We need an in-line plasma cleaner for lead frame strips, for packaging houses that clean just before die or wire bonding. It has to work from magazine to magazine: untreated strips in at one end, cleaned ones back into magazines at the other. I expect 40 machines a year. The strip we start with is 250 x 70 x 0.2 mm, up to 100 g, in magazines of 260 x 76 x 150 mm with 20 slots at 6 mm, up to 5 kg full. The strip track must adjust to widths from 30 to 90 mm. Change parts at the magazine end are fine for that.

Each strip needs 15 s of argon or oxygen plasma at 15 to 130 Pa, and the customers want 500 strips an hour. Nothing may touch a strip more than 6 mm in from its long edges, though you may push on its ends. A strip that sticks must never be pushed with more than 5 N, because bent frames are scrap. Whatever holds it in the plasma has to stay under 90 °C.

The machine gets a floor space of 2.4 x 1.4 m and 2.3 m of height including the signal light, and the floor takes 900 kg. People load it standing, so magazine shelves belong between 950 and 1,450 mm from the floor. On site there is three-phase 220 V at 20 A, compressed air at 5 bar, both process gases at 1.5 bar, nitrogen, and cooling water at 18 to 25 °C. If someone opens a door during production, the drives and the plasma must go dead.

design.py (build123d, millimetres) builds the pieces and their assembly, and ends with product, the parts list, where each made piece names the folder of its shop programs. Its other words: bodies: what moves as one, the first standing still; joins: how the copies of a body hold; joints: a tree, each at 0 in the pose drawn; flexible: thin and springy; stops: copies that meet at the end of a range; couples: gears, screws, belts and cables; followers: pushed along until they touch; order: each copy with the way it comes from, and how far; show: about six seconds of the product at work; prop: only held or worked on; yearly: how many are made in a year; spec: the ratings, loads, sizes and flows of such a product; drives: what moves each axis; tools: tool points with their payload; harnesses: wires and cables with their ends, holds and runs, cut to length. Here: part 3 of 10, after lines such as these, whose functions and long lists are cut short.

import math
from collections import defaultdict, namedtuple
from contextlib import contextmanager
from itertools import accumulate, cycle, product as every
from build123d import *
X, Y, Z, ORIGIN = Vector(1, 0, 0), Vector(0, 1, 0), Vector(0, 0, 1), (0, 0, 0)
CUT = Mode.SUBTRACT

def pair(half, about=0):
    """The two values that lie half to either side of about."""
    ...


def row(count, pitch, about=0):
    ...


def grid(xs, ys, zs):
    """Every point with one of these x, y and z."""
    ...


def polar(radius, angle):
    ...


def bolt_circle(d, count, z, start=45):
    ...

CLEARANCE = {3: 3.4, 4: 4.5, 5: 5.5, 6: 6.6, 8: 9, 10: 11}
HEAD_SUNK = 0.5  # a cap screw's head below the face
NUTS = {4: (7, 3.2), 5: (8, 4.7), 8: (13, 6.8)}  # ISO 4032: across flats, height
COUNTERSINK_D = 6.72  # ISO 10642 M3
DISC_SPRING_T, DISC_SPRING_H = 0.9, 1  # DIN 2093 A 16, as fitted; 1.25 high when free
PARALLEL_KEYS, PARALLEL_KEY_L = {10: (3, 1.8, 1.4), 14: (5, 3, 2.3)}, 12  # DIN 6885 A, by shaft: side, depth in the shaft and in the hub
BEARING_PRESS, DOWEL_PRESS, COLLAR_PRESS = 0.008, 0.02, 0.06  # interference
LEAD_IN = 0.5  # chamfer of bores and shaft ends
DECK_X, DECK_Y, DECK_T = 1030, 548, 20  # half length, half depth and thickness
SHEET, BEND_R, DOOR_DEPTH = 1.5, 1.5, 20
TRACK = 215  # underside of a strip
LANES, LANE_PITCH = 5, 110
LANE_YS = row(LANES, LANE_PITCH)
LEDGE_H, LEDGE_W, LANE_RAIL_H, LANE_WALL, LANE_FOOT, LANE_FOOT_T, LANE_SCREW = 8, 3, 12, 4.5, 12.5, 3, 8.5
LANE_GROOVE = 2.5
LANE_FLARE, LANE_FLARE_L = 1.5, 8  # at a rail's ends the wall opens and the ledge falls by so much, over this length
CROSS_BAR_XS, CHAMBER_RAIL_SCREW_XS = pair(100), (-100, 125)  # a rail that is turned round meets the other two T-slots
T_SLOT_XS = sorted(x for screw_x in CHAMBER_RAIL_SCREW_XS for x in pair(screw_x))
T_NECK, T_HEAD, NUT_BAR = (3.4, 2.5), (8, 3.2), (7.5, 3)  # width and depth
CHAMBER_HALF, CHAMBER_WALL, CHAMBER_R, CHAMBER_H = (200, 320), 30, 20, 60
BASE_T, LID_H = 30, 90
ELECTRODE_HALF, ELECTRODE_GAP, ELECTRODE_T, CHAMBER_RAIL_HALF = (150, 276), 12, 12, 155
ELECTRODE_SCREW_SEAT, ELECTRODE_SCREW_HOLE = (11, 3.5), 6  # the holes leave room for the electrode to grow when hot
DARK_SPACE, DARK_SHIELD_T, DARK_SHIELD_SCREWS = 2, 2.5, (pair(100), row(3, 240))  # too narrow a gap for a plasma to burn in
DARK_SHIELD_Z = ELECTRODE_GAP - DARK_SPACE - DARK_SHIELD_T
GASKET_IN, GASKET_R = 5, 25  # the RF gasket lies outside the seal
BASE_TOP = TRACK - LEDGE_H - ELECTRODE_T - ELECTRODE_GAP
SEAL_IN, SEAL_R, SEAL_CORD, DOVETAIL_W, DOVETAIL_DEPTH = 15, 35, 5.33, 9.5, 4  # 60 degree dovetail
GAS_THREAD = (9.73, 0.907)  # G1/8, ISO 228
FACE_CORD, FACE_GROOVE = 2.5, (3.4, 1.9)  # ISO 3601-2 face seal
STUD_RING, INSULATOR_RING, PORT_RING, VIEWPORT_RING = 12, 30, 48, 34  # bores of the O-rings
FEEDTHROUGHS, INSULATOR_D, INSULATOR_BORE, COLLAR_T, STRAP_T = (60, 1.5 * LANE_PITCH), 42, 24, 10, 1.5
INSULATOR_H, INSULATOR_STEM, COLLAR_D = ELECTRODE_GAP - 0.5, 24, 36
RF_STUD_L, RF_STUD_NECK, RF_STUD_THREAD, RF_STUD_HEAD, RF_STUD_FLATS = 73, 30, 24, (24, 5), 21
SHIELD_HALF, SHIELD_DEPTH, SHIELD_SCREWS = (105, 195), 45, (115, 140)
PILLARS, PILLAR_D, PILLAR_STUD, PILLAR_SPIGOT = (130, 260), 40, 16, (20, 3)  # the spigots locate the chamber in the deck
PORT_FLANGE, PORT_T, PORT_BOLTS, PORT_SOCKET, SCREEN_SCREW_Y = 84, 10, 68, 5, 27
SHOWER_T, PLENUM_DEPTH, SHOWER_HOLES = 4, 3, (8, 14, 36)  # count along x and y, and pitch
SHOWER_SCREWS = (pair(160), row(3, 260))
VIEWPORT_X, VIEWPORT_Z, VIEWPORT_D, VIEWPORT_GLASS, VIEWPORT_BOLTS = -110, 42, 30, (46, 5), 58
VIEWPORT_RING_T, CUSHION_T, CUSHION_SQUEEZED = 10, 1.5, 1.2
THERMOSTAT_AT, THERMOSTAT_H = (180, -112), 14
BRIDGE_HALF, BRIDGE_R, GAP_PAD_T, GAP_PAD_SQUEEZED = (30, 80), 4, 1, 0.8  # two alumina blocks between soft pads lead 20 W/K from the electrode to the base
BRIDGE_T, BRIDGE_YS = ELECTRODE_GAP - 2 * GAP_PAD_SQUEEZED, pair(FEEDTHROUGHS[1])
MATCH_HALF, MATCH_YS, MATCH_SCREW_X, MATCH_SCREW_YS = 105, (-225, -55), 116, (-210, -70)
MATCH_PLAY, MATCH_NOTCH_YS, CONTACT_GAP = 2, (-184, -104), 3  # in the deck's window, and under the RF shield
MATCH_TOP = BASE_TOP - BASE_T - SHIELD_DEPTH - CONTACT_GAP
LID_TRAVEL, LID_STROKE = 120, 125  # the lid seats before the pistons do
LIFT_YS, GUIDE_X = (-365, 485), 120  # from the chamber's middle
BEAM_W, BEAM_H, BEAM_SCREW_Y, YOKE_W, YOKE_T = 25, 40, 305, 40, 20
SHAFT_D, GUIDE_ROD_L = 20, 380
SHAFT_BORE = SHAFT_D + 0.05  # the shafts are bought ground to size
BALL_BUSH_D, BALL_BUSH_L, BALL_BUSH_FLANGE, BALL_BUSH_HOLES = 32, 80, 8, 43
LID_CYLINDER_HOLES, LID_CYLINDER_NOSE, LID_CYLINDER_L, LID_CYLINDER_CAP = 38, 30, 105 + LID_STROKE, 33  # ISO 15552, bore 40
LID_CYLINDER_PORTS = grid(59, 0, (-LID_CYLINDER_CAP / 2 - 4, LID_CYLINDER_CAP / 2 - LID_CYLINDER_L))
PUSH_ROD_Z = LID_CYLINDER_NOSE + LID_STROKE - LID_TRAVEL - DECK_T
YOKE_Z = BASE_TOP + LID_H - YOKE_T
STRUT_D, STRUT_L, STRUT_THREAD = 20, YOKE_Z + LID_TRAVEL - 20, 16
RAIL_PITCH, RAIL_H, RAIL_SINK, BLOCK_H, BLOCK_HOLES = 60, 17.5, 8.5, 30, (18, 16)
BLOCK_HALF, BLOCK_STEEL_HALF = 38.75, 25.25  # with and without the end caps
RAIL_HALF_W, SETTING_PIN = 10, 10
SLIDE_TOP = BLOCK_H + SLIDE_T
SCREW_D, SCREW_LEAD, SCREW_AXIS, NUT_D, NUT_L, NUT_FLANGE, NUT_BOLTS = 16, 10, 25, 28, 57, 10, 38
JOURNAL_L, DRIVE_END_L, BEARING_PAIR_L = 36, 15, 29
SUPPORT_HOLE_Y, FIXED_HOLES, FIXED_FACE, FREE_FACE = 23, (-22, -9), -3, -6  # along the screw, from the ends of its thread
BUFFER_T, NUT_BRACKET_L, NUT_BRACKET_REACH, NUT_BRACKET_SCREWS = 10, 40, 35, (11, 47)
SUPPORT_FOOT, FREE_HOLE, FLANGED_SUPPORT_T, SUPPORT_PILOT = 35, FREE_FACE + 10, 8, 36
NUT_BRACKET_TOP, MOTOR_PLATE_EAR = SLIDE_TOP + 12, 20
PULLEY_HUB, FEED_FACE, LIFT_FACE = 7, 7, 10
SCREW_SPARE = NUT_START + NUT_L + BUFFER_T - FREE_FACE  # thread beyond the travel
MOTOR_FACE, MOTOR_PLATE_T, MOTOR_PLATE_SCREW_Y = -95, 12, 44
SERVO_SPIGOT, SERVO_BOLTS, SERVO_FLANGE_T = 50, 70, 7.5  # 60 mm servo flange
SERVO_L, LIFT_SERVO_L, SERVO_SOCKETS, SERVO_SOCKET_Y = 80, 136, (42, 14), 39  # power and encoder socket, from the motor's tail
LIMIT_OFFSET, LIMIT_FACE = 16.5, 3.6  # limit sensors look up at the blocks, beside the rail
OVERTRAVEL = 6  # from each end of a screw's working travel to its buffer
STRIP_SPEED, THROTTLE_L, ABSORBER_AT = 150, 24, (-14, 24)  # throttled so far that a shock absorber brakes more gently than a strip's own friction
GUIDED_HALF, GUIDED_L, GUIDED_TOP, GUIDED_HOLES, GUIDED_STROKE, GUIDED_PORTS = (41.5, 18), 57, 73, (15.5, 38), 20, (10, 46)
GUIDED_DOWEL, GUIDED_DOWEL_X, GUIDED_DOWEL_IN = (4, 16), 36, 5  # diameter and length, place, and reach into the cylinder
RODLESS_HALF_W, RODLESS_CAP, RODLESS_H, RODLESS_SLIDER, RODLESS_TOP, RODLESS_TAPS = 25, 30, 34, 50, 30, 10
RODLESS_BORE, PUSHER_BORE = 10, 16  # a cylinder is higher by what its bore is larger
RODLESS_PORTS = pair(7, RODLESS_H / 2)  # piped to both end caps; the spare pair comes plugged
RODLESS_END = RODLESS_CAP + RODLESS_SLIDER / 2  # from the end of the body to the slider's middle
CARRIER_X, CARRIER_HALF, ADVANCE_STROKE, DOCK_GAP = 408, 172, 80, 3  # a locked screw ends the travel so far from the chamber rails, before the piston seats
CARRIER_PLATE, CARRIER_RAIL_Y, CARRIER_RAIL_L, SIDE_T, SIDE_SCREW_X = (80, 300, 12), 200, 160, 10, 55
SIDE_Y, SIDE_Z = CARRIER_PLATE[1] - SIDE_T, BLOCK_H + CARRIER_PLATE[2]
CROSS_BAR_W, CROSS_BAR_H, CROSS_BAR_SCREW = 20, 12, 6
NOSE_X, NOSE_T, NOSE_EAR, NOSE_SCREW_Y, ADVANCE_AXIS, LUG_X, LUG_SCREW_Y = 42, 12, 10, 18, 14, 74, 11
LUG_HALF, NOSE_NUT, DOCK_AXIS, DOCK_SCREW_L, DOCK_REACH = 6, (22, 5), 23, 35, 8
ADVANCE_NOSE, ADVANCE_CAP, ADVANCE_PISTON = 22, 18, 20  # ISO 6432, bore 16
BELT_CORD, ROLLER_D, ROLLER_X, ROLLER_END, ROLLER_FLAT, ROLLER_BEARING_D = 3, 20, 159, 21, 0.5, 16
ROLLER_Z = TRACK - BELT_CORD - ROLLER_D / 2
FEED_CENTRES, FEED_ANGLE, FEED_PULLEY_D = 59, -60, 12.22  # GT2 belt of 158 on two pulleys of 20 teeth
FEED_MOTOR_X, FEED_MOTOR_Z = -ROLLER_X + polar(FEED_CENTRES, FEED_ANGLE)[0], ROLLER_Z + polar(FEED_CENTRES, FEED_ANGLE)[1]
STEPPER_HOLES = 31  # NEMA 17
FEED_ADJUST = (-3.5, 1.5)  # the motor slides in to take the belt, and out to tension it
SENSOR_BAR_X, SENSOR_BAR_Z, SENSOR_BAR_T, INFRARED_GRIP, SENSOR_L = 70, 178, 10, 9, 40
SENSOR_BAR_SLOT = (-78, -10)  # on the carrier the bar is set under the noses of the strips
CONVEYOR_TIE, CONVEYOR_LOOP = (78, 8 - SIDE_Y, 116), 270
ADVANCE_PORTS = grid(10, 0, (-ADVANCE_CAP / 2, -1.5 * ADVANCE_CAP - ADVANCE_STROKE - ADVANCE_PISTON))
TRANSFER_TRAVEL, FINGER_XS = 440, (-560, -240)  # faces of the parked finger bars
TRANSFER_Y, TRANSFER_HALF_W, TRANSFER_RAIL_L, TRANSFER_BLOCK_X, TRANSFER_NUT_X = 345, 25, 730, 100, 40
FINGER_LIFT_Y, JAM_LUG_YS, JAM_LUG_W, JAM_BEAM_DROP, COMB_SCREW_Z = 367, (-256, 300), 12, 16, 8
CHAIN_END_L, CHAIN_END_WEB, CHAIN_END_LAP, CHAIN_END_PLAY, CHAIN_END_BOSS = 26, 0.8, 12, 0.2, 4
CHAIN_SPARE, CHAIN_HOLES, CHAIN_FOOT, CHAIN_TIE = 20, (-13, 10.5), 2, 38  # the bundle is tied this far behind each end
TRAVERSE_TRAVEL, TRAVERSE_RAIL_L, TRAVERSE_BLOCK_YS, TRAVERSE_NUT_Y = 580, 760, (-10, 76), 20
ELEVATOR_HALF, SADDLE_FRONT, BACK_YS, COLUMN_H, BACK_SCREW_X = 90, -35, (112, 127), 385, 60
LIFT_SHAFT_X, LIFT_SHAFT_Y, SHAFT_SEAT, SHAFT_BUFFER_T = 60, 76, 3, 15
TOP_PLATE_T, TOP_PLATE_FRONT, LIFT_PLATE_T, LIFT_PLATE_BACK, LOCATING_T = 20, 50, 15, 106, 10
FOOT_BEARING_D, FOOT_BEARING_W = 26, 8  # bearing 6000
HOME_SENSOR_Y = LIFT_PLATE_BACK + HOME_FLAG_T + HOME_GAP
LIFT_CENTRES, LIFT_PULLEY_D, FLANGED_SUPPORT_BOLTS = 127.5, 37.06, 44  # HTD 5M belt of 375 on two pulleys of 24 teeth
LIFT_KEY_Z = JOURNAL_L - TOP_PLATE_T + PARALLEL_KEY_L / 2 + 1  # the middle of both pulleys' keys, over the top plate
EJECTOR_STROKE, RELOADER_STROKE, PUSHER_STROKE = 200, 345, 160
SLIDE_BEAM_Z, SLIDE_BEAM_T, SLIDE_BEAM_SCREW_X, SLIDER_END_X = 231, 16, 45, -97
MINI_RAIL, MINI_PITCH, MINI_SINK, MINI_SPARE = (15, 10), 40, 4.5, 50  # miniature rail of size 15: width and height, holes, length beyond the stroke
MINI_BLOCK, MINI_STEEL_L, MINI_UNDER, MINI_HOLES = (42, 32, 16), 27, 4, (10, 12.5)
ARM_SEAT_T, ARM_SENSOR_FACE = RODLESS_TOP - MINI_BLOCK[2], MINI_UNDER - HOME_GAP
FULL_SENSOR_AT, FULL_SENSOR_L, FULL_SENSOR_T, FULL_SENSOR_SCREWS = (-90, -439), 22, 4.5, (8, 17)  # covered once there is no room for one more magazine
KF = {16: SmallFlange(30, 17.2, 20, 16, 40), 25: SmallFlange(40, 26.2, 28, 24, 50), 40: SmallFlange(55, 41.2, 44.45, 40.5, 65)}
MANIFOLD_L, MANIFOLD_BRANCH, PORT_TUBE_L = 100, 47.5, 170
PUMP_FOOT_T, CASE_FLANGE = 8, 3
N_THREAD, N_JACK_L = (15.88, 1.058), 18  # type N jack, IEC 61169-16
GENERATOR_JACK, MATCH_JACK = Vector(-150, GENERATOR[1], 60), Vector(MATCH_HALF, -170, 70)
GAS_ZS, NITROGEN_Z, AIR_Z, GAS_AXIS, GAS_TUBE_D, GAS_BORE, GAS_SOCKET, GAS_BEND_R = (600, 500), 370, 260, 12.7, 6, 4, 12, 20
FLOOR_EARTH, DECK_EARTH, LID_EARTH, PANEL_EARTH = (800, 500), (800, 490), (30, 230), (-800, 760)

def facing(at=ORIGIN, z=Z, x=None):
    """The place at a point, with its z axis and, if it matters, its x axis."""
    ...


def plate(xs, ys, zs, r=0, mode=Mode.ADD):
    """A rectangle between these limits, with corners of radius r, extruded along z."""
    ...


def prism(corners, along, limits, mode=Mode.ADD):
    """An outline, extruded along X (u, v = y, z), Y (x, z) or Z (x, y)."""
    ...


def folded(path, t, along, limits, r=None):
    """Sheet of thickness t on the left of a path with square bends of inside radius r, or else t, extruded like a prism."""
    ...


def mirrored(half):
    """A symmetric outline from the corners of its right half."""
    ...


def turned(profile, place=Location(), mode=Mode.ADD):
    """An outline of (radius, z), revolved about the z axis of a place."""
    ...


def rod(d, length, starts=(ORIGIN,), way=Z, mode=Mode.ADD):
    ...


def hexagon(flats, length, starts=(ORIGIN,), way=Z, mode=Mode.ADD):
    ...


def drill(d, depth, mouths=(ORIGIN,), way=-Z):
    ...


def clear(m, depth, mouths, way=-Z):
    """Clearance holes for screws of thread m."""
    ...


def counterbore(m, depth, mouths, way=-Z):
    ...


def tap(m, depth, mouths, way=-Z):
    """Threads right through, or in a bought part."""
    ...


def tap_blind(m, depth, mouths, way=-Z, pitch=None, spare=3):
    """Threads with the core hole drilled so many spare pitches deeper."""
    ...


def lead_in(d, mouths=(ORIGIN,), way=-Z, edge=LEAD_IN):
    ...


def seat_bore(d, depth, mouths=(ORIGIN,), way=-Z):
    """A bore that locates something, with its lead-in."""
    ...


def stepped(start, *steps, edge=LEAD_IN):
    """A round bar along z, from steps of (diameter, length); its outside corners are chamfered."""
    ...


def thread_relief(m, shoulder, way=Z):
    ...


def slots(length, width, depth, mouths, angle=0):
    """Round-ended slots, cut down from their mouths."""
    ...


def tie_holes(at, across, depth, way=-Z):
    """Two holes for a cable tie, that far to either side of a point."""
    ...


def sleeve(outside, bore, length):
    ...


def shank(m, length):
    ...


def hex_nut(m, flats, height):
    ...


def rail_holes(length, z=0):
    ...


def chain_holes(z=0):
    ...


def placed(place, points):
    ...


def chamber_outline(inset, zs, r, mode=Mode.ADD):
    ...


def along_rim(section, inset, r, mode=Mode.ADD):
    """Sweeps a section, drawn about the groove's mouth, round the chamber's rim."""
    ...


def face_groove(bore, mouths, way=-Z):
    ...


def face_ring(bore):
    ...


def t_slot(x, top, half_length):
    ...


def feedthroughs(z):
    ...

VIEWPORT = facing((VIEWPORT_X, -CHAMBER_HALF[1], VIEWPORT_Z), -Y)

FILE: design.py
def make_chamber_lid():
    ceiling = CHAMBER_H + SHOWER_T
    with BuildPart() as lid:
        chamber_outline(0, (0, LID_H), CHAMBER_R)
        chamber_outline(CHAMBER_WALL, (0, ceiling), CHAMBER_R, CUT)
        chamber_outline(CHAMBER_WALL + 20, (ceiling, ceiling + PLENUM_DEPTH), CHAMBER_R, CUT)  # gas plenum
        drill(8.8, LID_H - ceiling, [(0, 0, LID_H)])
        tap(GAS_THREAD[0], 10, [(0, 0, LID_H)])  # gas inlet
        tap_blind(4, 10, grid(*SHOWER_SCREWS, ceiling), Z)
        tap_blind(8, 20, grid(pair(GUIDE_X), pair(BEAM_SCREW_Y), LID_H))  # for the beams, or for lifting eyes
        tap_blind(5, 10, [(*LID_EARTH, LID_H)])
        drill(VIEWPORT_D, CHAMBER_WALL, [VIEWPORT.position], Y)
        face_groove(VIEWPORT_RING, [VIEWPORT.position], Y)
        tap_blind(4, 10, placed(VIEWPORT, bolt_circle(VIEWPORT_BOLTS, 3, 0, 90)), Y)
    return lid.part


def make_lid_seal():
    with BuildSketch() as cord:
        with Locations((0, SEAL_CORD / 2 - DOVETAIL_DEPTH)):
            Circle(SEAL_CORD / 2)
    with BuildPart() as seal:
        along_rim(cord.sketch, SEAL_IN, SEAL_R)
    return seal.part


def make_rf_gasket():
    """Returns the RF current from the lid to the base, all round the rim."""
    with BuildSketch() as cord:
        with Locations((0, FACE_CORD / 2 - FACE_GROOVE[1])):
            Circle(FACE_CORD / 2)
    with BuildPart() as gasket:
        along_rim(cord.sketch, GASKET_IN, GASKET_R)
    return gasket.part


def make_stud_seal():
    return face_ring(STUD_RING)


def make_insulator_seal():
    return face_ring(INSULATOR_RING)


def make_port_seal():
    return face_ring(PORT_RING)


def make_viewport_seal():
    return face_ring(VIEWPORT_RING)


def make_shower_plate():
    along_x, along_y, pitch = SHOWER_HOLES
    with BuildPart() as shower:
        chamber_outline(CHAMBER_WALL + 1, (0, SHOWER_T), CHAMBER_R)
        with Locations((0, 0, SHOWER_T)), GridLocations(pitch, pitch, along_x, along_y):
            Hole(0.5)
        clear(4, SHOWER_T, grid(*SHOWER_SCREWS, SHOWER_T))
    return shower.part


def make_viewport_glass():
    with BuildPart() as glass:
        rod(*VIEWPORT_GLASS)
    return glass.part


def make_viewport_ring():
    with BuildPart() as ring:
        stepped(0, (VIEWPORT_BOLTS + 12, VIEWPORT_RING_T))
        seat_bore(VIEWPORT_D + 2, VIEWPORT_RING_T, [(0, 0, VIEWPORT_RING_T)])
        seat_bore(VIEWPORT_GLASS[0] + 0.4, VIEWPORT_GLASS[1] + CUSHION_SQUEEZED, way=Z)
        clear(4, VIEWPORT_RING_T, bolt_circle(VIEWPORT_BOLTS, 3, VIEWPORT_RING_T, 90))
    return ring.part


def make_viewport_cushion():
    return sleeve(VIEWPORT_GLASS[0], VIEWPORT_RING, CUSHION_T)


def compression_end(tip, inward):
    """The nut and socket of a compression fitting for 6 mm tube."""
    hexagon(14, GAS_SOCKET, [tip], inward)
    drill(GAS_TUBE_D, GAS_SOCKET, [tip], inward)


def make_lid_gas_fitting():
    with BuildPart() as fitting:
        rod(GAS_THREAD[0], 19, [(0, 0, -7)])
        hexagon(14, 7)
        compression_end((0, 0, 24), -Z)
        drill(4, 31, [(0, 0, 24)])
    return fitting.part


def make_electrode():
    """Lies on the heads of the RF studs; four screws between the lanes free it, with its rails, from above."""
    head_d, head_h = RF_STUD_HEAD
    with BuildPart() as electrode:
        plate(pair(ELECTRODE_HALF[0]), pair(ELECTRODE_HALF[1]), (0, ELECTRODE_T), 4)
        for x in T_SLOT_XS:
            t_slot(x, ELECTRODE_T, ELECTRODE_HALF[1])
        drill(head_d + 2, INSULATOR_H + head_h - ELECTRODE_GAP, feedthroughs(0), Z)
        drill(ELECTRODE_SCREW_HOLE, ELECTRODE_T, feedthroughs(ELECTRODE_T))
        drill(*ELECTRODE_SCREW_SEAT, feedthroughs(ELECTRODE_T))
    return electrode.part


def make_heat_bridge():
    """Insulates the electrode for RF, but ties it to the cooled base and its thermostat."""
    with BuildPart() as bridge:
        plate(*map(pair, BRIDGE_HALF), (0, BRIDGE_T), BRIDGE_R)
    return bridge.part


def make_gap_pad():
    with BuildPart() as pad:
        plate(*map(pair, BRIDGE_HALF), (0, GAP_PAD_T), BRIDGE_R)
    return pad.part


def make_dark_space_shield():
    """An earthed tray close under and round the electrode; the gas passes beneath it to the pump port."""
    t, rim = DARK_SHIELD_T, DARK_SHIELD_T + ELECTRODE_T
    x, y = (half + DARK_SPACE + t for half in ELECTRODE_HALF)
    with BuildPart() as tray:
        folded([(-x, rim), (-x, 0), (x, 0), (x, rim)], t, Y, pair(y - 2 * t))
        folded([(-y, rim), (-y, 0), (y, 0), (y, rim)], t, X, pair(x - 2 * t))
        drill(INSULATOR_D + 1, t, feedthroughs(t))
        for middle in BRIDGE_YS:
            plate(pair(BRIDGE_HALF[0] + 0.5), pair(BRIDGE_HALF[1] + 0.5, middle), (0, t), BRIDGE_R, CUT)
        clear(3, t, grid(*DARK_SHIELD_SCREWS, t))
        lead_in(CLEARANCE[3], grid(*DARK_SHIELD_SCREWS, t), edge=(COUNTERSINK_D - CLEARANCE[3]) / 2)
    return tray.part


def make_shield_spacer():
    return sleeve(10, CLEARANCE[3], DARK_SHIELD_Z)


def make_insulator():
    with BuildPart() as insulator:
        stepped(-INSULATOR_STEM, (INSULATOR_BORE - 0.5, INSULATOR_STEM), (INSULATOR_D, INSULATOR_H))
        drill(STUD_RING + 0.5, INSULATOR_H + INSULATOR_STEM, [(0, 0, INSULATOR_H)])
        drill(STUD_RING + 2 * FACE_GROOVE[0], FACE_GROOVE[1], [(0, 0, INSULATOR_H)])  # seat of the stud's seal
    return insulator.part


def make_insulator_collar():
    """Pressed into the base from below; the stud's nut and disc spring bear on it and draw stud and insulator down on their seals."""
    spigot = BASE_T - INSULATOR_STEM - 0.5
    with BuildPart() as collar:
        stepped(-COLLAR_T, (COLLAR_D, COLLAR_T), (INSULATOR_BORE + COLLAR_PRESS, spigot))
        drill(8.2, COLLAR_T + spigot, [(0, 0, spigot)])
    return collar.part


def make_rf_stud():
    head_d, head_h = RF_STUD_HEAD
    with BuildPart() as stud:
        stepped(-RF_STUD_L, (8, RF_STUD_L - RF_STUD_NECK), (STUD_RING, RF_STUD_NECK), RF_STUD_HEAD)
        for side in (-1, 1):  # for a spanner
            plate(pair(head_d), (side * RF_STUD_FLATS / 2, side * head_d), (0, head_h), mode=CUT)
        tap_blind(5, 10, [(0, 0, head_h)])
    return stud.part


def make_disc_spring():
    with BuildPart() as disc:
        turned([(8, 0), (8, DISC_SPRING_T), (4.1, DISC_SPRING_H), (4.1, DISC_SPRING_H - DISC_SPRING_T)])
    return disc.part


def make_rf_strap():
    x, y = FEEDTHROUGHS
    with BuildPart() as strap:
        plate(pair(x + 15), pair(y + 15), (-STRAP_T, 0), 15)
        plate(pair(x - 10), pair(y - 15), (-STRAP_T, 0), 10, CUT)
        clear(8, STRAP_T, feedthroughs(0))
        clear(5, STRAP_T, [(0, -y, 0)])
    return strap.part


def make_rf_plug():
    with BuildPart() as plug:
        turned([(0, 0), (7 - LEAD_IN, 0), (7, -LEAD_IN), (7, -16), (4, -19), (4, -43), (3, -45), (0, -45)])
        tap_blind(5, 10, [ORIGIN])
    return plug.part


def make_rf_shield():
    (x, y), corner = SHIELD_HALF, BEND_R + SHEET
    with BuildPart() as shield:
        folded([(-x - 18, -SHEET), (-x, -SHEET), (-x, -SHIELD_DEPTH), (x, -SHIELD_DEPTH), (x, -SHEET), (x + 18, -SHEET)], SHEET, Y, pair(y - corner))
        folded([(-y, -0.5), (-y, -SHIELD_DEPTH), (y, -SHIELD_DEPTH), (y, -0.5)], SHEET, X, pair(x - corner))
        drill(KF[40].outside + 3, SHEET, [(0, 0, -SHIELD_DEPTH)], Z)
        drill(44, SHEET, [(0, -FEEDTHROUGHS[1], -SHIELD_DEPTH)], Z)
        clear(4, SHEET, grid(pair(SHIELD_SCREWS[0]), pair(SHIELD_SCREWS[1]), 0))
    return shield.part


def make_port_screen():
    with BuildPart() as screen:
        with BuildSketch():
            Circle(SCREEN_SCREW_Y + 6)
            with Locations(*[(x, y) for x, y in every(row(7, 5.2), repeat=2) if math.hypot(x, y) < 18]):
                Circle(2, mode=CUT)
        extrude(amount=1)
        clear(3, 1, grid(0, pair(SCREEN_SCREW_Y), 1))
    return screen.part


def make_port_flange():
    with BuildPart() as flange:
        stepped(-PORT_T, (PORT_FLANGE, PORT_T))
        seat_bore(KF[40].bore, PORT_T)
        seat_bore(KF[40].tube + 0.1, PORT_SOCKET, [(0, 0, -PORT_T)], Z)
        face_groove(PORT_RING, [ORIGIN])
        clear(6, PORT_T, bolt_circle(PORT_BOLTS, 4, 0))
    return flange.part


def make_port_tube():
    return sleeve(KF[40].tube, KF[40].bore, PORT_TUBE_L)


def make_pillar():
    d, spigot = PILLAR_SPIGOT
    with BuildPart() as pillar:
        stepped(-spigot, (d - 0.1, spigot), (PILLAR_D, BASE_TOP - BASE_T), (10, PILLAR_STUD))
        thread_relief(10, BASE_TOP - BASE_T)
        tap_blind(10, 25, [(0, 0, -spigot)], Z)
        drill(8, PILLAR_D, [(PILLAR_D / 2, 0, 60)], -X)  # for a tommy bar
    return pillar.part


def lane_rail(half_length, holes, xs):
    """One side of a lane: the strip's edge runs in the groove, whose back is y = 0."""
    groove_top = LEDGE_H + LANE_GROOVE
    with BuildPart() as rail:
        prism([(-LANE_WALL, 0), (LANE_FOOT, 0), (LANE_FOOT, LANE_FOOT_T), (LEDGE_W, LANE_FOOT_T), (LEDGE_W, LEDGE_H), (0, LEDGE_H), (0, groove_top),
               (LEDGE_W, groove_top), (LEDGE_W, LANE_RAIL_H), (-LANE_WALL, LANE_RAIL_H)], X, pair(half_length))
        for end in (-1, 1):  # lead-ins, sideways and up on to the ledge
            tip, throat, lip = (end * (half_length - k * LANE_FLARE_L) for k in (0, 1, 3))
            with BuildPart(mode=CUT):
                prism([(tip, -LANE_FLARE), (throat, 0), (lip, LEDGE_W), (tip, LEDGE_W)], Z, (0, LANE_RAIL_H))
                prism([(tip, LEDGE_H - LANE_FLARE), (throat, LEDGE_H), (lip, LEDGE_H), (lip, LANE_RAIL_H), (tip, LANE_RAIL_H)], Y, pair(LANE_WALL), Mode.INTERSECT)
        holes(3, LANE_FOOT_T, grid(xs, LANE_SCREW, LANE_FOOT_T))
    return rail.part


def make_chamber_rail():
    return lane_rail(CHAMBER_RAIL_HALF, clear, CHAMBER_RAIL_SCREW_XS)


def make_nut_bar():
    """Slides in a T-slot and takes the same rail of every lane, so that all lanes are set to a strip's width at once."""
    width, t = NUT_BAR
    with BuildPart() as bar:
        plate(pair(width / 2), pair(LANE_YS[-1] + 10), (-t, 0))
        tap(3, t, grid(0, LANE_YS, 0))
    return bar.part


def n_jack(root, way):
    rod(N_THREAD[0], N_JACK_L, [root], way)
    drill(8.1, 9.2, [root + way * N_JACK_L], -way)
    rod(3, N_JACK_L - 4, [root], way)  # centre contact


def make_matching_network():
    """Hangs in a window of the deck, and comes out downward."""
    top, socket, flange = MATCH_TOP, -FEEDTHROUGHS[1], (-DECK_T - CASE_FLANGE, -DECK_T)
    with BuildPart() as network:
        plate(pair(MATCH_HALF), MATCH_YS, (flange[0], top), 3)
        plate(pair(MATCH_SCREW_X + 8), (MATCH_SCREW_YS[0] - 10, MATCH_SCREW_YS[1] + 10), flange, 3)
        clear(5, CASE_FLANGE, grid(pair(MATCH_SCREW_X), MATCH_SCREW_YS, -DECK_T))
        rod(30, 5, [(0, socket, top)])  # output socket
        drill(8, 26, [(0, socket, top + 5)])
        n_jack(MATCH_JACK, X)
        plate((MATCH_HALF, MATCH_HALF + 6), (-135, -110), (64, 74))  # control socket
        for x in row(9, 16):
            plate(pair(3, x), (MATCH_YS[0], MATCH_YS[0] + 2), (25, 85), mode=CUT)  # vents
    return network.part


def make_contact_ring():
    """Spring fingers round the network's socket press on the RF shield, and return the RF current."""
    t, bore, root, tip = 0.2, 24, 30, 38
    with BuildPart() as ring:
        turned([(bore, 0), (root, 0), (tip, CONTACT_GAP), (tip, CONTACT_GAP + t), (root, t), (bore, t)])
        with PolarLocations(tip, 24):
            Box(2 * (tip - root), 1, 4 * CONTACT_GAP, mode=CUT)
    return ring.part


def make_thermostat():
    with BuildPart() as thermostat:
        shank(4, 6)
        hexagon(17, 4)
        rod(16, THERMOSTAT_H)
    return thermostat.part


def make_coax_plug():
    with BuildPart() as plug:
        turned([(N_THREAD[0] / 2, -7), (10.25, -7), (10.25, 10), (8, 10), (8, 18), (6, 18), (6, 32), (0, 32), (0, 0), (N_THREAD[0] / 2, 0)])
    return plug.part


# ======================================== Lid lift ========================================


def make_lid_beam():
    with BuildPart() as beam:
        plate(pair(BEAM_W / 2), (LIFT_YS[0] - YOKE_W / 2, LIFT_YS[1] + YOKE_W / 2), (0, BEAM_H))
        counterbore(8, BEAM_H, grid(0, LIFT_YS + pair(BEAM_SCREW_Y), BEAM_H))
    return beam.part


def make_lid_yoke():
    with BuildPart() as yoke:
        plate(pair(GUIDE_X + 20), pair(YOKE_W / 2), (0, YOKE_T))
        clear(8, YOKE_T, grid(row(3, GUIDE_X), 0, YOKE_T))
        seat_bore(SHAFT_BORE, SHAFT_SEAT, grid(pair(GUIDE_X), 0, 0), Z)
    return yoke.part


def make_guide_rod():
    with BuildPart() as guide:
        rod(SHAFT_D, GUIDE_ROD_L, way=-Z)
        chamfer(guide.edges().filter_by(GeomType.CIRCLE), 1)
        tap_blind(8, 20, [ORIGIN])
    return guide.part


def make_push_rod():
    length = YOKE_Z - PUSH_ROD_Z
    with BuildPart() as push:
        hexagon(19, length)
        tap_blind(12, 26, [ORIGIN], Z, pitch=1.25)
        tap_blind(8, 20, [(0, 0, length)])
    return push.part


def make_lid_strut():
    """For work in the open chamber it is moved from its parking hole to the one under the front yoke."""
    with BuildPart() as strut:
        stepped(-STRUT_THREAD, (10, STRUT_THREAD), (STRUT_D, STRUT_L))
        thread_relief(10, 0, -Z)
    return strut.part


def make_ball_bush():
    with BuildPart() as bush:
        with BuildSketch():
            Circle(27)
            Rectangle(54, BALL_BUSH_D + 2, mode=Mode.INTERSECT)
        extrude(amount=BALL_BUSH_FLANGE)
        rod(BALL_BUSH_D, BALL_BUSH_L)
        drill(SHAFT_D + 0.04, BALL_BUSH_L, way=Z)
        clear(5, BALL_BUSH_FLANGE, grid(pair(BALL_BUSH_HOLES / 2), 0, 0), Z)
    return bush.part


def make_lid_cylinder():
    length, cap = LID_CYLINDER_L, LID_CYLINDER_CAP
    with BuildPart() as cylinder:
        plate(pair(24), pair(24), (-length, 0), 8)
        for zs in ((-cap, 0), (-length, cap - length)):
            plate(pair(27), pair(27), zs, 4)
        rod(35, 21)
        rod(18, 32, LID_CYLINDER_PORTS, -X)  # pilot check valves with throttles in the ports
        drill(40, length - 2 * cap, [(0, 0, -cap)])
        drill(16.1, cap + 21, [(0, 0, 21)])
        tap(6, 16, grid(pair(LID_CYLINDER_HOLES / 2), pair(LID_CYLINDER_HOLES / 2), 0))
    return cylinder.part


def make_lid_piston():
    reach = LID_CYLINDER_NOSE + LID_CYLINDER_CAP + LID_STROKE
    with BuildPart() as piston:
        rod(12, 24)
        rod(16, reach, way=-Z)
        rod(39.9, 39, [(0, 0, -reach)], -Z)
    return piston.part


# ======================================== Rails, screws, motors and air slides ========================================


def rail_section(half_length, play=0, mode=Mode.ADD):
    wide, waist = RAIL_HALF_W + play, 7.3 + play
    prism(mirrored([(wide, 0), (wide, 8), (waist, 10), (waist, 12), (wide, 14), (wide, RAIL_H + play)]), X, pair(half_length), mode)


def profile_rail(length):
    with BuildPart() as rail:
        rail_section(length / 2)
        with Locations(*rail_holes(length, RAIL_H)):
            CounterBoreHole(3, 4.75, RAIL_SINK)
    return rail.part


def block_holes(z, x=0, y=0):
    return grid(pair(BLOCK_HOLES[0], x), pair(BLOCK_HOLES[1], y), z)


def make_traverse_rail():
    return profile_rail(TRAVERSE_RAIL_L)


def make_transfer_rail():
    return profile_rail(TRANSFER_RAIL_L)


def make_advance_rail():
    return profile_rail(CARRIER_RAIL_L)


def grease_nipple(at, way):
    """DIN 71412 A, M6."""
    hexagon(7, 3, [at], way)
    turned([(0, 3), (2.3, 3), (2.3, 5), (3.25, 6.5), (2, 9), (0, 9)], facing(at, way))


def make_rail_block():
    with BuildPart() as block:
        plate(pair(BLOCK_STEEL_HALF), pair(22), (4.6, BLOCK_H))
        plate(pair(BLOCK_HALF), pair(21), (4.6, BLOCK_H - 1.5))  # end caps with wipers
        rail_section(BLOCK_HALF, 0.05, CUT)
        grease_nipple((BLOCK_HALF, 0, BLOCK_H - 6.5), X)
        tap(5, 6, block_holes(BLOCK_H))
    return block.part

def ball_screw(thread):
    with BuildPart() as screw:
        rod(SCREW_D, thread)
        rod(12, JOURNAL_L, way=-Z)
        rod(10, JOURNAL_L + DRIVE_END_L + thread + 11, [(0, 0, -JOURNAL_L - DRIVE_END_L)])
    return screw.part


def make_traverse_screw():
    return ball_screw(TRAVERSE_TRAVEL + 2 * OVERTRAVEL + SCREW_SPARE)


def make_transfer_screw():
    return ball_screw(TRANSFER_TRAVEL + 2 * OVERTRAVEL + SCREW_SPARE)


def key_on(d, z=0, mode=Mode.ADD):
    """A parallel key, or its seat, on the -x side of a shaft of diameter d."""
    side, depth, _ = PARALLEL_KEYS[d]
    with BuildSketch(Plane(facing((depth - d / 2, 0, z), -X, Z))) as outline:
        SlotOverall(PARALLEL_KEY_L, side)
    extrude(outline.sketch, side, dir=-X, mode=mode)


def parallel_key(d):
    with BuildPart() as key:
        key_on(d)
    return key.part


def make_screw_key():
    return parallel_key(10)


def make_motor_key():
    return parallel_key(14)


def make_lift_screw():
    with BuildPart() as screw:
        add(ball_screw(COLUMN_H))
        key_on(10, -TOP_PLATE_T - LIFT_KEY_Z, CUT)
    return screw.part


def make_ball_nut():
    with BuildPart() as nut:
        with BuildSketch():
            Circle(24)
            Rectangle(48, 40, mode=Mode.INTERSECT)
        extrude(amount=NUT_FLANGE)
        rod(NUT_D - 0.02, NUT_L)
        grease_nipple((23.5, 0, NUT_FLANGE / 2), X)
        drill(SCREW_D + 0.06, NUT_L, way=Z)
        clear(5, NUT_FLANGE, bolt_circle(NUT_BOLTS, 4, 0), Z)
    return nut.part


def screw_support(xs, holes):
    """A bearing block on its foot, its axis along x."""
    with BuildPart() as support:
        prism(mirrored([(30, 0), (30, SUPPORT_FOOT), (17.5, SUPPORT_FOOT), (17.5, 43)]), X, xs)
        drill(19.06, xs[1] - xs[0], [(xs[0], 0, SCREW_AXIS)], X)
        drill(23.06, 4.06, [(sum(xs) / 2 - 2.03, 0, SCREW_AXIS)], X)  # raceway
        clear(6, SUPPORT_FOOT, grid(holes, pair(SUPPORT_HOLE_Y), SUPPORT_FOOT))
    return support.part


def inner_ring(bore, length, balls_at):
    with BuildPart() as ring:
        rod(19, length)
        rod(23, 4, [(0, 0, balls_at - 2)])
        drill(bore, length, way=Z)
    return ring.part


def make_fixed_support():
    return screw_support((FIXED_FACE - 25, FIXED_FACE), FIXED_HOLES)


def make_fixed_bearing():
    return inner_ring(12, BEARING_PAIR_L, 12.5 - FIXED_FACE)


def make_free_support():
    return screw_support((FREE_FACE, FREE_FACE + 20), FREE_HOLE)


def make_free_bearing():
    return inner_ring(10, 8, 4)


def make_flanged_support():
    with BuildPart() as support:
        with BuildSketch():
            Circle(27)
            Rectangle(44, 44, mode=Mode.INTERSECT)
        extrude(amount=FLANGED_SUPPORT_T)
        rod(SUPPORT_PILOT - 0.02, 17, way=-Z)
        drill(19.06, 25, [(0, 0, FLANGED_SUPPORT_T)])
        drill(23.06, 4.06, [(0, 0, -2.97)])  # raceway
        clear(4, FLANGED_SUPPORT_T, bolt_circle(FLANGED_SUPPORT_BOLTS, 4, FLANGED_SUPPORT_T))
    return support.part


def make_flanged_bearing():
    return inner_ring(12, BEARING_PAIR_L, TOP_PLATE_T - 5)


def make_foot_bearing_outer():
    return sleeve(FOOT_BEARING_D, 15.3, FOOT_BEARING_W)


def make_foot_bearing_inner():
    return sleeve(15.2, 10, FOOT_BEARING_W)


def make_lock_nut():
    return hex_nut(12, 19, JOURNAL_L - BEARING_PAIR_L)


def make_screw_buffer():
    return sleeve(28, 20, BUFFER_T)


def make_shaft_buffer():
    return sleeve(BALL_BUSH_D, SHAFT_D + 0.4, SHAFT_BUFFER_T)


def make_coupling():
    with BuildPart() as coupling:
        rod(24, 40)
        rod(32, 13, grid(0, 0, (0, 27)))
        rod(29, 1.5, grid(0, 0, row(4, 3, 19.25)))
        drill(10, 40, way=Z)
        drill(14, 27, way=Z)
    return coupling.part


def servo_case(length):
    with BuildPart() as case:
        plate(pair(30), pair(30), (-SERVO_FLANGE_T, 0), 4)
        prism(mirrored([(12, -30), (30, -12), (30, 12), (12, 30)]), Z, (22 - length, -SERVO_FLANGE_T))
        rod(56, 22, [(0, 0, -length)])  # encoder
        rod(SERVO_SPIGOT - 0.02, 3)
        for z in SERVO_SOCKETS:
            plate(pair(9), (24, SERVO_SOCKET_Y), pair(8, z - length))
        clear(5, SERVO_FLANGE_T, bolt_circle(SERVO_BOLTS, 4, 0))
        drill(14.06, 13, [(0, 0, 3)])
        drill(20.1, 30.1, [(0, 0, -9.95)])
    return case.part


def servo_rotor():
    with BuildPart() as rotor:
        rod(14, 40, [(0, 0, -10)])
        rod(20, 30, [(0, 0, -40)])
    return rotor.part


def make_servo_case():
    return servo_case(SERVO_L)


def make_servo_shaft():
    return servo_rotor()


def make_lift_servo_case():
    return servo_case(LIFT_SERVO_L)


def make_lift_servo_shaft():
    with BuildPart() as shaft:
        add(servo_rotor())
        key_on(14, LIFT_KEY_Z, CUT)
    return shaft.part


def make_motor_plate():
    face = facing((0, 0, SCREW_AXIS), X)
    with BuildPart() as mount:
        prism(mirrored([(32, -7), (32, 0, 3.5), (52, 0), (52, MOTOR_PLATE_EAR), (32, MOTOR_PLATE_EAR, 4), (32, 57)]), X, (0, MOTOR_PLATE_T))
        seat_bore(SERVO_SPIGOT, MOTOR_PLATE_T, [face.position], X)
        tap(5, MOTOR_PLATE_T, placed(face, bolt_circle(SERVO_BOLTS, 4, 0)), X)
        clear(5, MOTOR_PLATE_EAR, grid(MOTOR_PLATE_T / 2, pair(MOTOR_PLATE_SCREW_Y), MOTOR_PLATE_EAR))
    return mount.part


def make_nut_bracket():
    face, (x, y), top = facing((-NUT_BRACKET_L / 2, 0, SCREW_AXIS), X), NUT_BRACKET_SCREWS, NUT_BRACKET_TOP
    with BuildPart() as bracket:
        prism([(-25, 3), (NUT_BRACKET_REACH, 3), (NUT_BRACKET_REACH, SLIDE_TOP), (y + 10, SLIDE_TOP), (y + 10, top), (-25, top)], X, pair(NUT_BRACKET_L / 2))
        seat_bore(NUT_D, NUT_BRACKET_L, [face.position], X)
        lead_in(NUT_D, [face.position + X * NUT_BRACKET_L], -X)
        tap_blind(5, 12, placed(face, bolt_circle(NUT_BOLTS, 4, 0)), X)  # from both ends, so that it serves either hand
        tap_blind(5, 12, placed(face, bolt_circle(NUT_BOLTS, 4, NUT_BRACKET_L)), -X)
        counterbore(6, 12, grid(pair(x), y, top))
    return bracket.part


def barrel_sensor(grip, d=8, length=SENSOR_L):
    """With its face at the origin, and its lock nut set that far back."""
    with BuildPart() as sensor:
        rod(d, length - 6, way=-Z)
        rod(d - 1.5, length, way=-Z)
        hexagon(NUTS[d][0], d / 2, [(0, 0, -grip)], -Z)
    return sensor.part


def make_limit_sensor():
    return barrel_sensor(LIMIT_FACE + DECK_T)


def make_home_sensor():
    return barrel_sensor(BACK_YS[1] - HOME_SENSOR_Y)


def make_overload_sensor():
    return barrel_sensor(ARM_SENSOR_FACE + SLIDE_BEAM_T)


def make_full_sensor():
    """Lies on its face, in which the lens is at the origin."""
    with BuildPart() as sensor:
        plate((-6, FULL_SENSOR_L), pair(8), (0, FULL_SENSOR_T), 1)
        drill(5, 0.5, way=Z)
        clear(3, FULL_SENSOR_T, grid(FULL_SENSOR_SCREWS, 0, FULL_SENSOR_T))
    return sensor.part


def make_infrared_sensor():
    return barrel_sensor(INFRARED_GRIP)


def make_gap_sensor():
    return barrel_sensor(INFRARED_GRIP)


def make_jam_sensor():
    return barrel_sensor(JAM_LUG_W, 4, 22)


def make_guided_cylinder():
    (x, y), (hole_x, hole_z) = GUIDED_HALF, GUIDED_HOLES
    with BuildPart() as cylinder:
        plate(pair(x), pair(y), (0, GUIDED_L), 3)
        drill(20, 12 + GUIDED_STROKE, [(0, 0, 8)], Z)
        drill(10.06, 20, [(0, 0, GUIDED_L)])
        drill(12.06, GUIDED_L, grid(pair(27), 0, GUIDED_L))
        clear(5, 2 * y, grid(pair(hole_x), y, hole_z), -Y)
        drill(9.5, 5 + HEAD_SUNK, grid(pair(hole_x), y, hole_z), -Y)
        drill(GUIDED_DOWEL[0], GUIDED_DOWEL_IN + 1, grid(pair(GUIDED_DOWEL_X), -y, hole_z), Y)
        for out in (-X, X):
            tap(5, 2, grid(out.X * x, 0, GUIDED_PORTS), -out)  # air ports; the spare pair comes plugged
    return cylinder.part


def make_guided_piston():
    with BuildPart() as piston:
        plate(pair(40.5), pair(15), (-10, 0), 3)
        rod(12, GUIDED_TOP - 2, grid(pair(27), 0, 0), -Z)
        rod(10, GUIDED_TOP - 8, way=-Z)
        rod(19.9, 12, [(0, 0, 8 - GUIDED_TOP)])
        tap(5, 10, grid(pair(GUIDED_HOLES[0]), 0, 0))
    return piston.part


def rodless_holes(stroke, z, about=0):
    return grid(pair(stroke / 2 + RODLESS_END - RODLESS_CAP / 2, about), 0, z)


def end_ports(stroke):
    return grid(stroke / 2 + RODLESS_END, 0, RODLESS_PORTS)


def rodless_cylinder(stroke, bore=RODLESS_BORE):
    inner, outer = (stroke + RODLESS_SLIDER) / 2, stroke / 2 + RODLESS_END
    barrel, height = bore + 8, RODLESS_H + bore - RODLESS_BORE
    with BuildPart() as cylinder:
        plate(pair(outer), pair(RODLESS_HALF_W), (0, height), 2)
        plate(pair(inner), pair(RODLESS_HALF_W), (barrel, height), mode=CUT)
        drill(bore + 0.1, 2 * inner, [(-inner, 0, barrel / 2)], X)
        plate(pair(inner), pair(2.05), (barrel / 2, barrel), mode=CUT)
        clear(5, height, rodless_holes(stroke, height))
        drill(10, 3, rodless_holes(stroke, height))
        drill(10, 3, rodless_holes(stroke, 3))
        tap(5, 5, end_ports(stroke), -X)
        tap(5, 5, grid(RODLESS_CAP / 2 - outer, -RODLESS_HALF_W, RODLESS_PORTS), Y)
    return cylinder.part


def damped_cylinder(stroke):
    """A shock absorber is sunk in each end cap, and locked by a nut."""
    with BuildPart() as cylinder:
        add(rodless_cylinder(stroke))
        for out in (-X, X):
            tail = [(out.X * (stroke / 2 + RODLESS_END - 5), *ABSORBER_AT)]
            drill(15, 5, tail, out)
            hexagon(12, 3, tail, out)
            rod(8, 5, tail, out)
    return cylinder.part


def make_ejector_cylinder():
    return damped_cylinder(EJECTOR_STROKE)


def make_reloader_cylinder():
    return damped_cylinder(RELOADER_STROKE)


def make_throttle():
    needle = Vector(0, 0, 9)
    with BuildPart() as throttle:
        shank(5, 4)
        hexagon(8, 4)
        rod(9, THROTTLE_L - 4, [(0, 0, 4)])
        hexagon(7, 2, [needle + X * 6], X)
        rod(5, 14, [needle], X)
        drill(2, THROTTLE_L + 4, [(0, 0, THROTTLE_L)])
        drill(4, 11, [(0, 0, THROTTLE_L)])
    return throttle.part


def mini_rail_holes(stroke, z, x=0, y=0):
    return grid(row(round((stroke + MINI_SPARE) / MINI_PITCH), MINI_PITCH, x), y, z)


def mini_block_holes(z, x=0, y=0):
    return grid(pair(MINI_HOLES[0], x), pair(MINI_HOLES[1], y), z)


def mini_section(half_length, play=0, mode=Mode.ADD):
    wide = MINI_RAIL[0] / 2 + play
    prism(mirrored([(wide, 0), (wide, 5.5), (wide - 1.2, 7), (wide, 8.5), (wide, MINI_RAIL[1] + play)]), X, pair(half_length), mode)


def mini_rail(stroke):
    half, top = (stroke + MINI_SPARE) / 2, MINI_RAIL[1]
    with BuildPart() as rail:
        mini_section(half)
        with Locations(*mini_rail_holes(stroke, top)):
            CounterBoreHole(1.75, 3, MINI_SINK)
        rod(2, 3, grid(pair(half - 2), 0, top))  # stop pins
    return rail.part


def make_ejector_rail():
    return mini_rail(EJECTOR_STROKE)


def make_reloader_rail():
    return mini_rail(RELOADER_STROKE)


def make_arm_block():
    length, width, height = MINI_BLOCK
    with BuildPart() as block:
        plate(pair(MINI_STEEL_L / 2), pair(width / 2), (MINI_UNDER, height))
        plate(pair(length / 2), pair(width / 2 - 0.5), (MINI_UNDER, height - 0.5))  # end caps with wipers
        mini_section(length / 2, 0.05, CUT)
        tap(3, 4, mini_block_holes(height))
    return block.part


def make_pusher_cylinder():
    return rodless_cylinder(PUSHER_STROKE, PUSHER_BORE)


def rodless_slider(bore):
    half, barrel, top = RODLESS_SLIDER / 2, bore + 8, RODLESS_TOP + bore - RODLESS_BORE
    with BuildPart() as slider:
        plate(pair(half), pair(22), (barrel + 0.05, top))
        plate(pair(half), pair(2), (barrel / 2, barrel + 1))
        rod(bore, RODLESS_SLIDER, [(-half, 0, barrel / 2)], X)
        tap(4, 9, grid(pair(RODLESS_TAPS), 0, top))
    return slider.part


def make_rodless_slider():
    return rodless_slider(RODLESS_BORE)


def make_pusher_slider():
    return rodless_slider(PUSHER_BORE)


def drag_chain(chain, travel, moving_x):
    """Fixed at the origin, in the middle of the travel; the lower run goes to +x, and the moving end lies above at moving_x."""
    (inner_h, inner_w), (h, w) = chain.inside, chain.outside
    bend_x, middle = travel / 4 + moving_x / 2 + CHAIN_SPARE, chain.r + h / 2

    def band(t):
        with BuildSketch(Plane.XZ) as outline:
            with Locations((bend_x, middle)):
                Circle(chain.r + t / 2)
                Circle(chain.r - t / 2, mode=CUT)
                Rectangle(2 * middle, 2 * middle, align=(Align.MAX, Align.CENTER), mode=CUT)
            for start, z in ((0, middle - chain.r), (moving_x, middle + chain.r)):
                with Locations(((start + bend_x) / 2, z)):
                    Rectangle(bend_x - start, t)
        return outline.sketch

    with BuildPart() as links:
        extrude(band(h), w / 2, both=True)
        extrude(band(inner_h), inner_w / 2, both=True, mode=CUT)
        gaps = [(start + chain.pitch * k, 0, z) for start, z in ((0, h / 2), (moving_x, 2 * middle - h / 2)) for k in range(1, int((bend_x - start) // chain.pitch) + 1)]
        with Locations(*gaps):
            Box(chain.pitch / 2, inner_w, h, mode=CUT)  # between the cross bars
        plate((-CHAIN_END_L, 0), pair(w / 2), (0, CHAIN_FOOT))
        clear(4, CHAIN_FOOT, chain_holes(CHAIN_FOOT))
    return links.part


def chain_end_holes(chain, z=0):
    return grid(CHAIN_HOLES[0], pair(chain.screws / 2), z)


def chain_end(chain):
    """Hangs under what tows a chain; its cheeks lap the last link, from which the chain goes on toward +x."""
    depth, inside = CHAIN_END_WEB + CHAIN_END_PLAY + chain.outside[0], chain.outside[1] / 2 + CHAIN_END_PLAY
    with BuildPart() as bracket:
        plate((-CHAIN_END_L, 0), pair(max(inside, chain.screws / 2 + 6)), (-CHAIN_END_WEB, 0))
        for side in (-1, 1):
            prism([(-CHAIN_END_L, 0), (-CHAIN_END_L, -CHAIN_END_BOSS), (0, -depth), (CHAIN_END_LAP, -depth, 6), (CHAIN_END_LAP, 0, 6)], Y, (side * inside, side * (inside + CHAIN_FOOT)))
        rod(8, CHAIN_END_BOSS, chain_end_holes(chain), -Z)
        tap(4, CHAIN_END_BOSS, chain_end_holes(chain))
    return bracket.part


def timing_pulley(d, teeth, bore, face, screw, hub=PULLEY_HUB):
    """Hub from z = 0, then the teeth between two flanges; the set screw lies along x, a keyway along y."""
    pitch = math.pi * d / teeth
    with BuildPart() as pulley:
        rod(min(d + 4, 28), hub)
        rod(d + 4, 1, grid(0, 0, (hub, hub + face + 1)))
        with BuildSketch(Plane.XY.offset(hub + 1)):
            Circle(d / 2)
            with PolarLocations(d / 2, teeth):
                Circle(0.3 * pitch, mode=CUT)
        extrude(amount=face)
        drill(bore, hub + face + 2, way=Z)
        tap(screw, 15, [(0, 0, hub / 2)], X)
        if bore in PARALLEL_KEYS:
            side, _, depth = PARALLEL_KEYS[bore]
            plate(pair(side / 2), (0, bore / 2 + depth), (0, hub + face + 2), mode=CUT)
    return pulley.part


def timing_belt(d, centres, width, t):
    with BuildPart() as belt:
        with BuildSketch():
            with Locations((centres / 2, 0)):
                SlotCenterToCenter(centres, d + 2 * t)
                SlotCenterToCenter(centres, d, mode=CUT)
        extrude(amount=width / 2, both=True)
    return belt.part


# ======================================== Conveyor and carrier ========================================


def make_carrier_plate():
    x, y, t = CARRIER_PLATE
    with BuildPart() as carrier:
        plate(pair(x), pair(y), (0, t))
        for middle in pair(100):
            plate(pair(50), pair(60, middle), (0, t), 12, CUT)
        counterbore(5, t, block_holes(t, y=-CARRIER_RAIL_Y) + block_holes(t, y=CARRIER_RAIL_Y))
        counterbore(4, t, grid(LUG_X, pair(LUG_SCREW_Y), t))
        clear(4, t, grid(pair(SIDE_SCREW_X), pair(SIDE_Y + SIDE_T / 2), t))
    return carrier.part


def make_advance_cylinder():
    bore_l = ADVANCE_STROKE + ADVANCE_PISTON
    with BuildPart() as cylinder:
        rod(16, 17)
        rod(17.3, bore_l + 2 * ADVANCE_CAP, way=-Z)
        rod(20, ADVANCE_CAP, grid(0, 0, (0, -ADVANCE_CAP - bore_l)), -Z)
        drill(16, bore_l, [(0, 0, -ADVANCE_CAP)])
        drill(6.06, 17 + ADVANCE_CAP, [(0, 0, 17)])
        tap(5, 5, ADVANCE_PORTS, -X)
    return cylinder.part


def make_advance_piston():
    reach = ADVANCE_NOSE + ADVANCE_CAP + ADVANCE_STROKE
    with BuildPart() as piston:
        rod(6, reach + 16, [(0, 0, -reach)])
        rod(15.9, ADVANCE_PISTON, [(0, 0, -reach)], -Z)
    return piston.part


def foot_bracket(m, axis, height):
    with BuildPart() as bracket:
        prism(mirrored([(25, 0), (25, NOSE_EAR), (12, NOSE_EAR), (12, height)]), X, (0, NOSE_T))
        tap(m, NOSE_T, [(0, 0, axis)], X)
        clear(5, NOSE_EAR, grid(NOSE_T / 2, pair(NOSE_SCREW_Y), NOSE_EAR))
    return bracket.part


def make_nose_bracket():
    return foot_bracket(16, ADVANCE_AXIS, ADVANCE_AXIS + 12)  # M16 x 1.5


def make_dock_bracket():
    return foot_bracket(8, DOCK_AXIS, DOCK_AXIS + 9)


def make_nose_nut():
    return hex_nut(16, *NOSE_NUT)


def make_rod_nut():
    return hex_nut(6, 10, 3)


def make_advance_lug():
    with BuildPart() as lug:
        plate(pair(LUG_HALF), pair(18), (5, BLOCK_H))
        tap(6, 2 * LUG_HALF, [(-LUG_HALF, 0, ADVANCE_AXIS)], X)
        tap_blind(4, 11, grid(0, pair(LUG_SCREW_Y), BLOCK_H))
    return lug.part


def carrier_side(outline):
    """A side plate with its window and the holes for plate and cross bars; z is the height above the deck."""
    ys = pair(SIDE_T / 2)
    prism(outline, Y, ys)
    prism(mirrored([(45, 75, 10), (65, 145, 10)]), Y, ys, CUT)
    clear(4, SIDE_T, grid(CROSS_BAR_XS, ys[0], TRACK - LEDGE_H - CROSS_BAR_SCREW), Y)
    tap_blind(4, 12, grid(pair(SIDE_SCREW_X), 0, SIDE_Z), Z)
    tie_holes((CONVEYOR_TIE[0], ys[0], CONVEYOR_TIE[2]), Z * 9, SIDE_T, Y)


def make_carrier_side():
    with BuildPart() as side:
        carrier_side(mirrored([(CARRIER_PLATE[0], SIDE_Z), (115, 150), (115, TRACK - LEDGE_H)]))
        with BuildSketch(Plane.XZ), Locations((sum(SENSOR_BAR_SLOT) / 2, SENSOR_BAR_Z)):
            SlotCenterToCenter(SENSOR_BAR_SLOT[1] - SENSOR_BAR_SLOT[0], CLEARANCE[4])
        extrude(amount=SIDE_T / 2, both=True, mode=CUT)
    return side.part


def make_conveyor_side():
    foot, face, (low, high) = CARRIER_PLATE[0], -SIDE_T / 2, pair(12, ROLLER_Z)
    with BuildPart() as side:
        carrier_side([(-foot, SIDE_Z), (foot, SIDE_Z), (115, 150), (115, low, 8), (CARRIER_HALF, low), (CARRIER_HALF, high), (-CARRIER_HALF, high), (-CARRIER_HALF, 130)])
        seat_bore(ROLLER_BEARING_D - BEARING_PRESS, SIDE_T, grid(pair(ROLLER_X), face, ROLLER_Z), Y)
        lead_in(ROLLER_BEARING_D - BEARING_PRESS, grid(pair(ROLLER_X), -face, ROLLER_Z), -Y)  # it serves either hand
        with BuildSketch(Plane.XZ), Locations((FEED_MOTOR_X, FEED_MOTOR_Z)), Locations(polar(sum(FEED_ADJUST) / 2, FEED_ANGLE)):
            SlotCenterToCenter(FEED_ADJUST[1] - FEED_ADJUST[0], 22.5, rotation=FEED_ANGLE)
            with GridLocations(STEPPER_HOLES, STEPPER_HOLES, 2, 2):
                SlotCenterToCenter(FEED_ADJUST[1] - FEED_ADJUST[0], CLEARANCE[3], rotation=FEED_ANGLE)
        extrude(amount=SIDE_T / 2, both=True, mode=CUT)
        clear(4, SIDE_T, [(SENSOR_BAR_X, face, SENSOR_BAR_Z)], Y)
    return side.part


def make_cross_bar():
    with BuildPart() as bar:
        plate(pair(CROSS_BAR_W / 2), pair(SIDE_Y), (-CROSS_BAR_H, 0))
        slots(LANE_PITCH - 20, CLEARANCE[3], CROSS_BAR_H, grid(0, LANE_YS, 0), 90)  # the rails are set to the strip along these
        for end in (-1, 1):
            tap_blind(4, 12, [(0, end * SIDE_Y, -CROSS_BAR_SCREW)], Y * -end)
    return bar.part
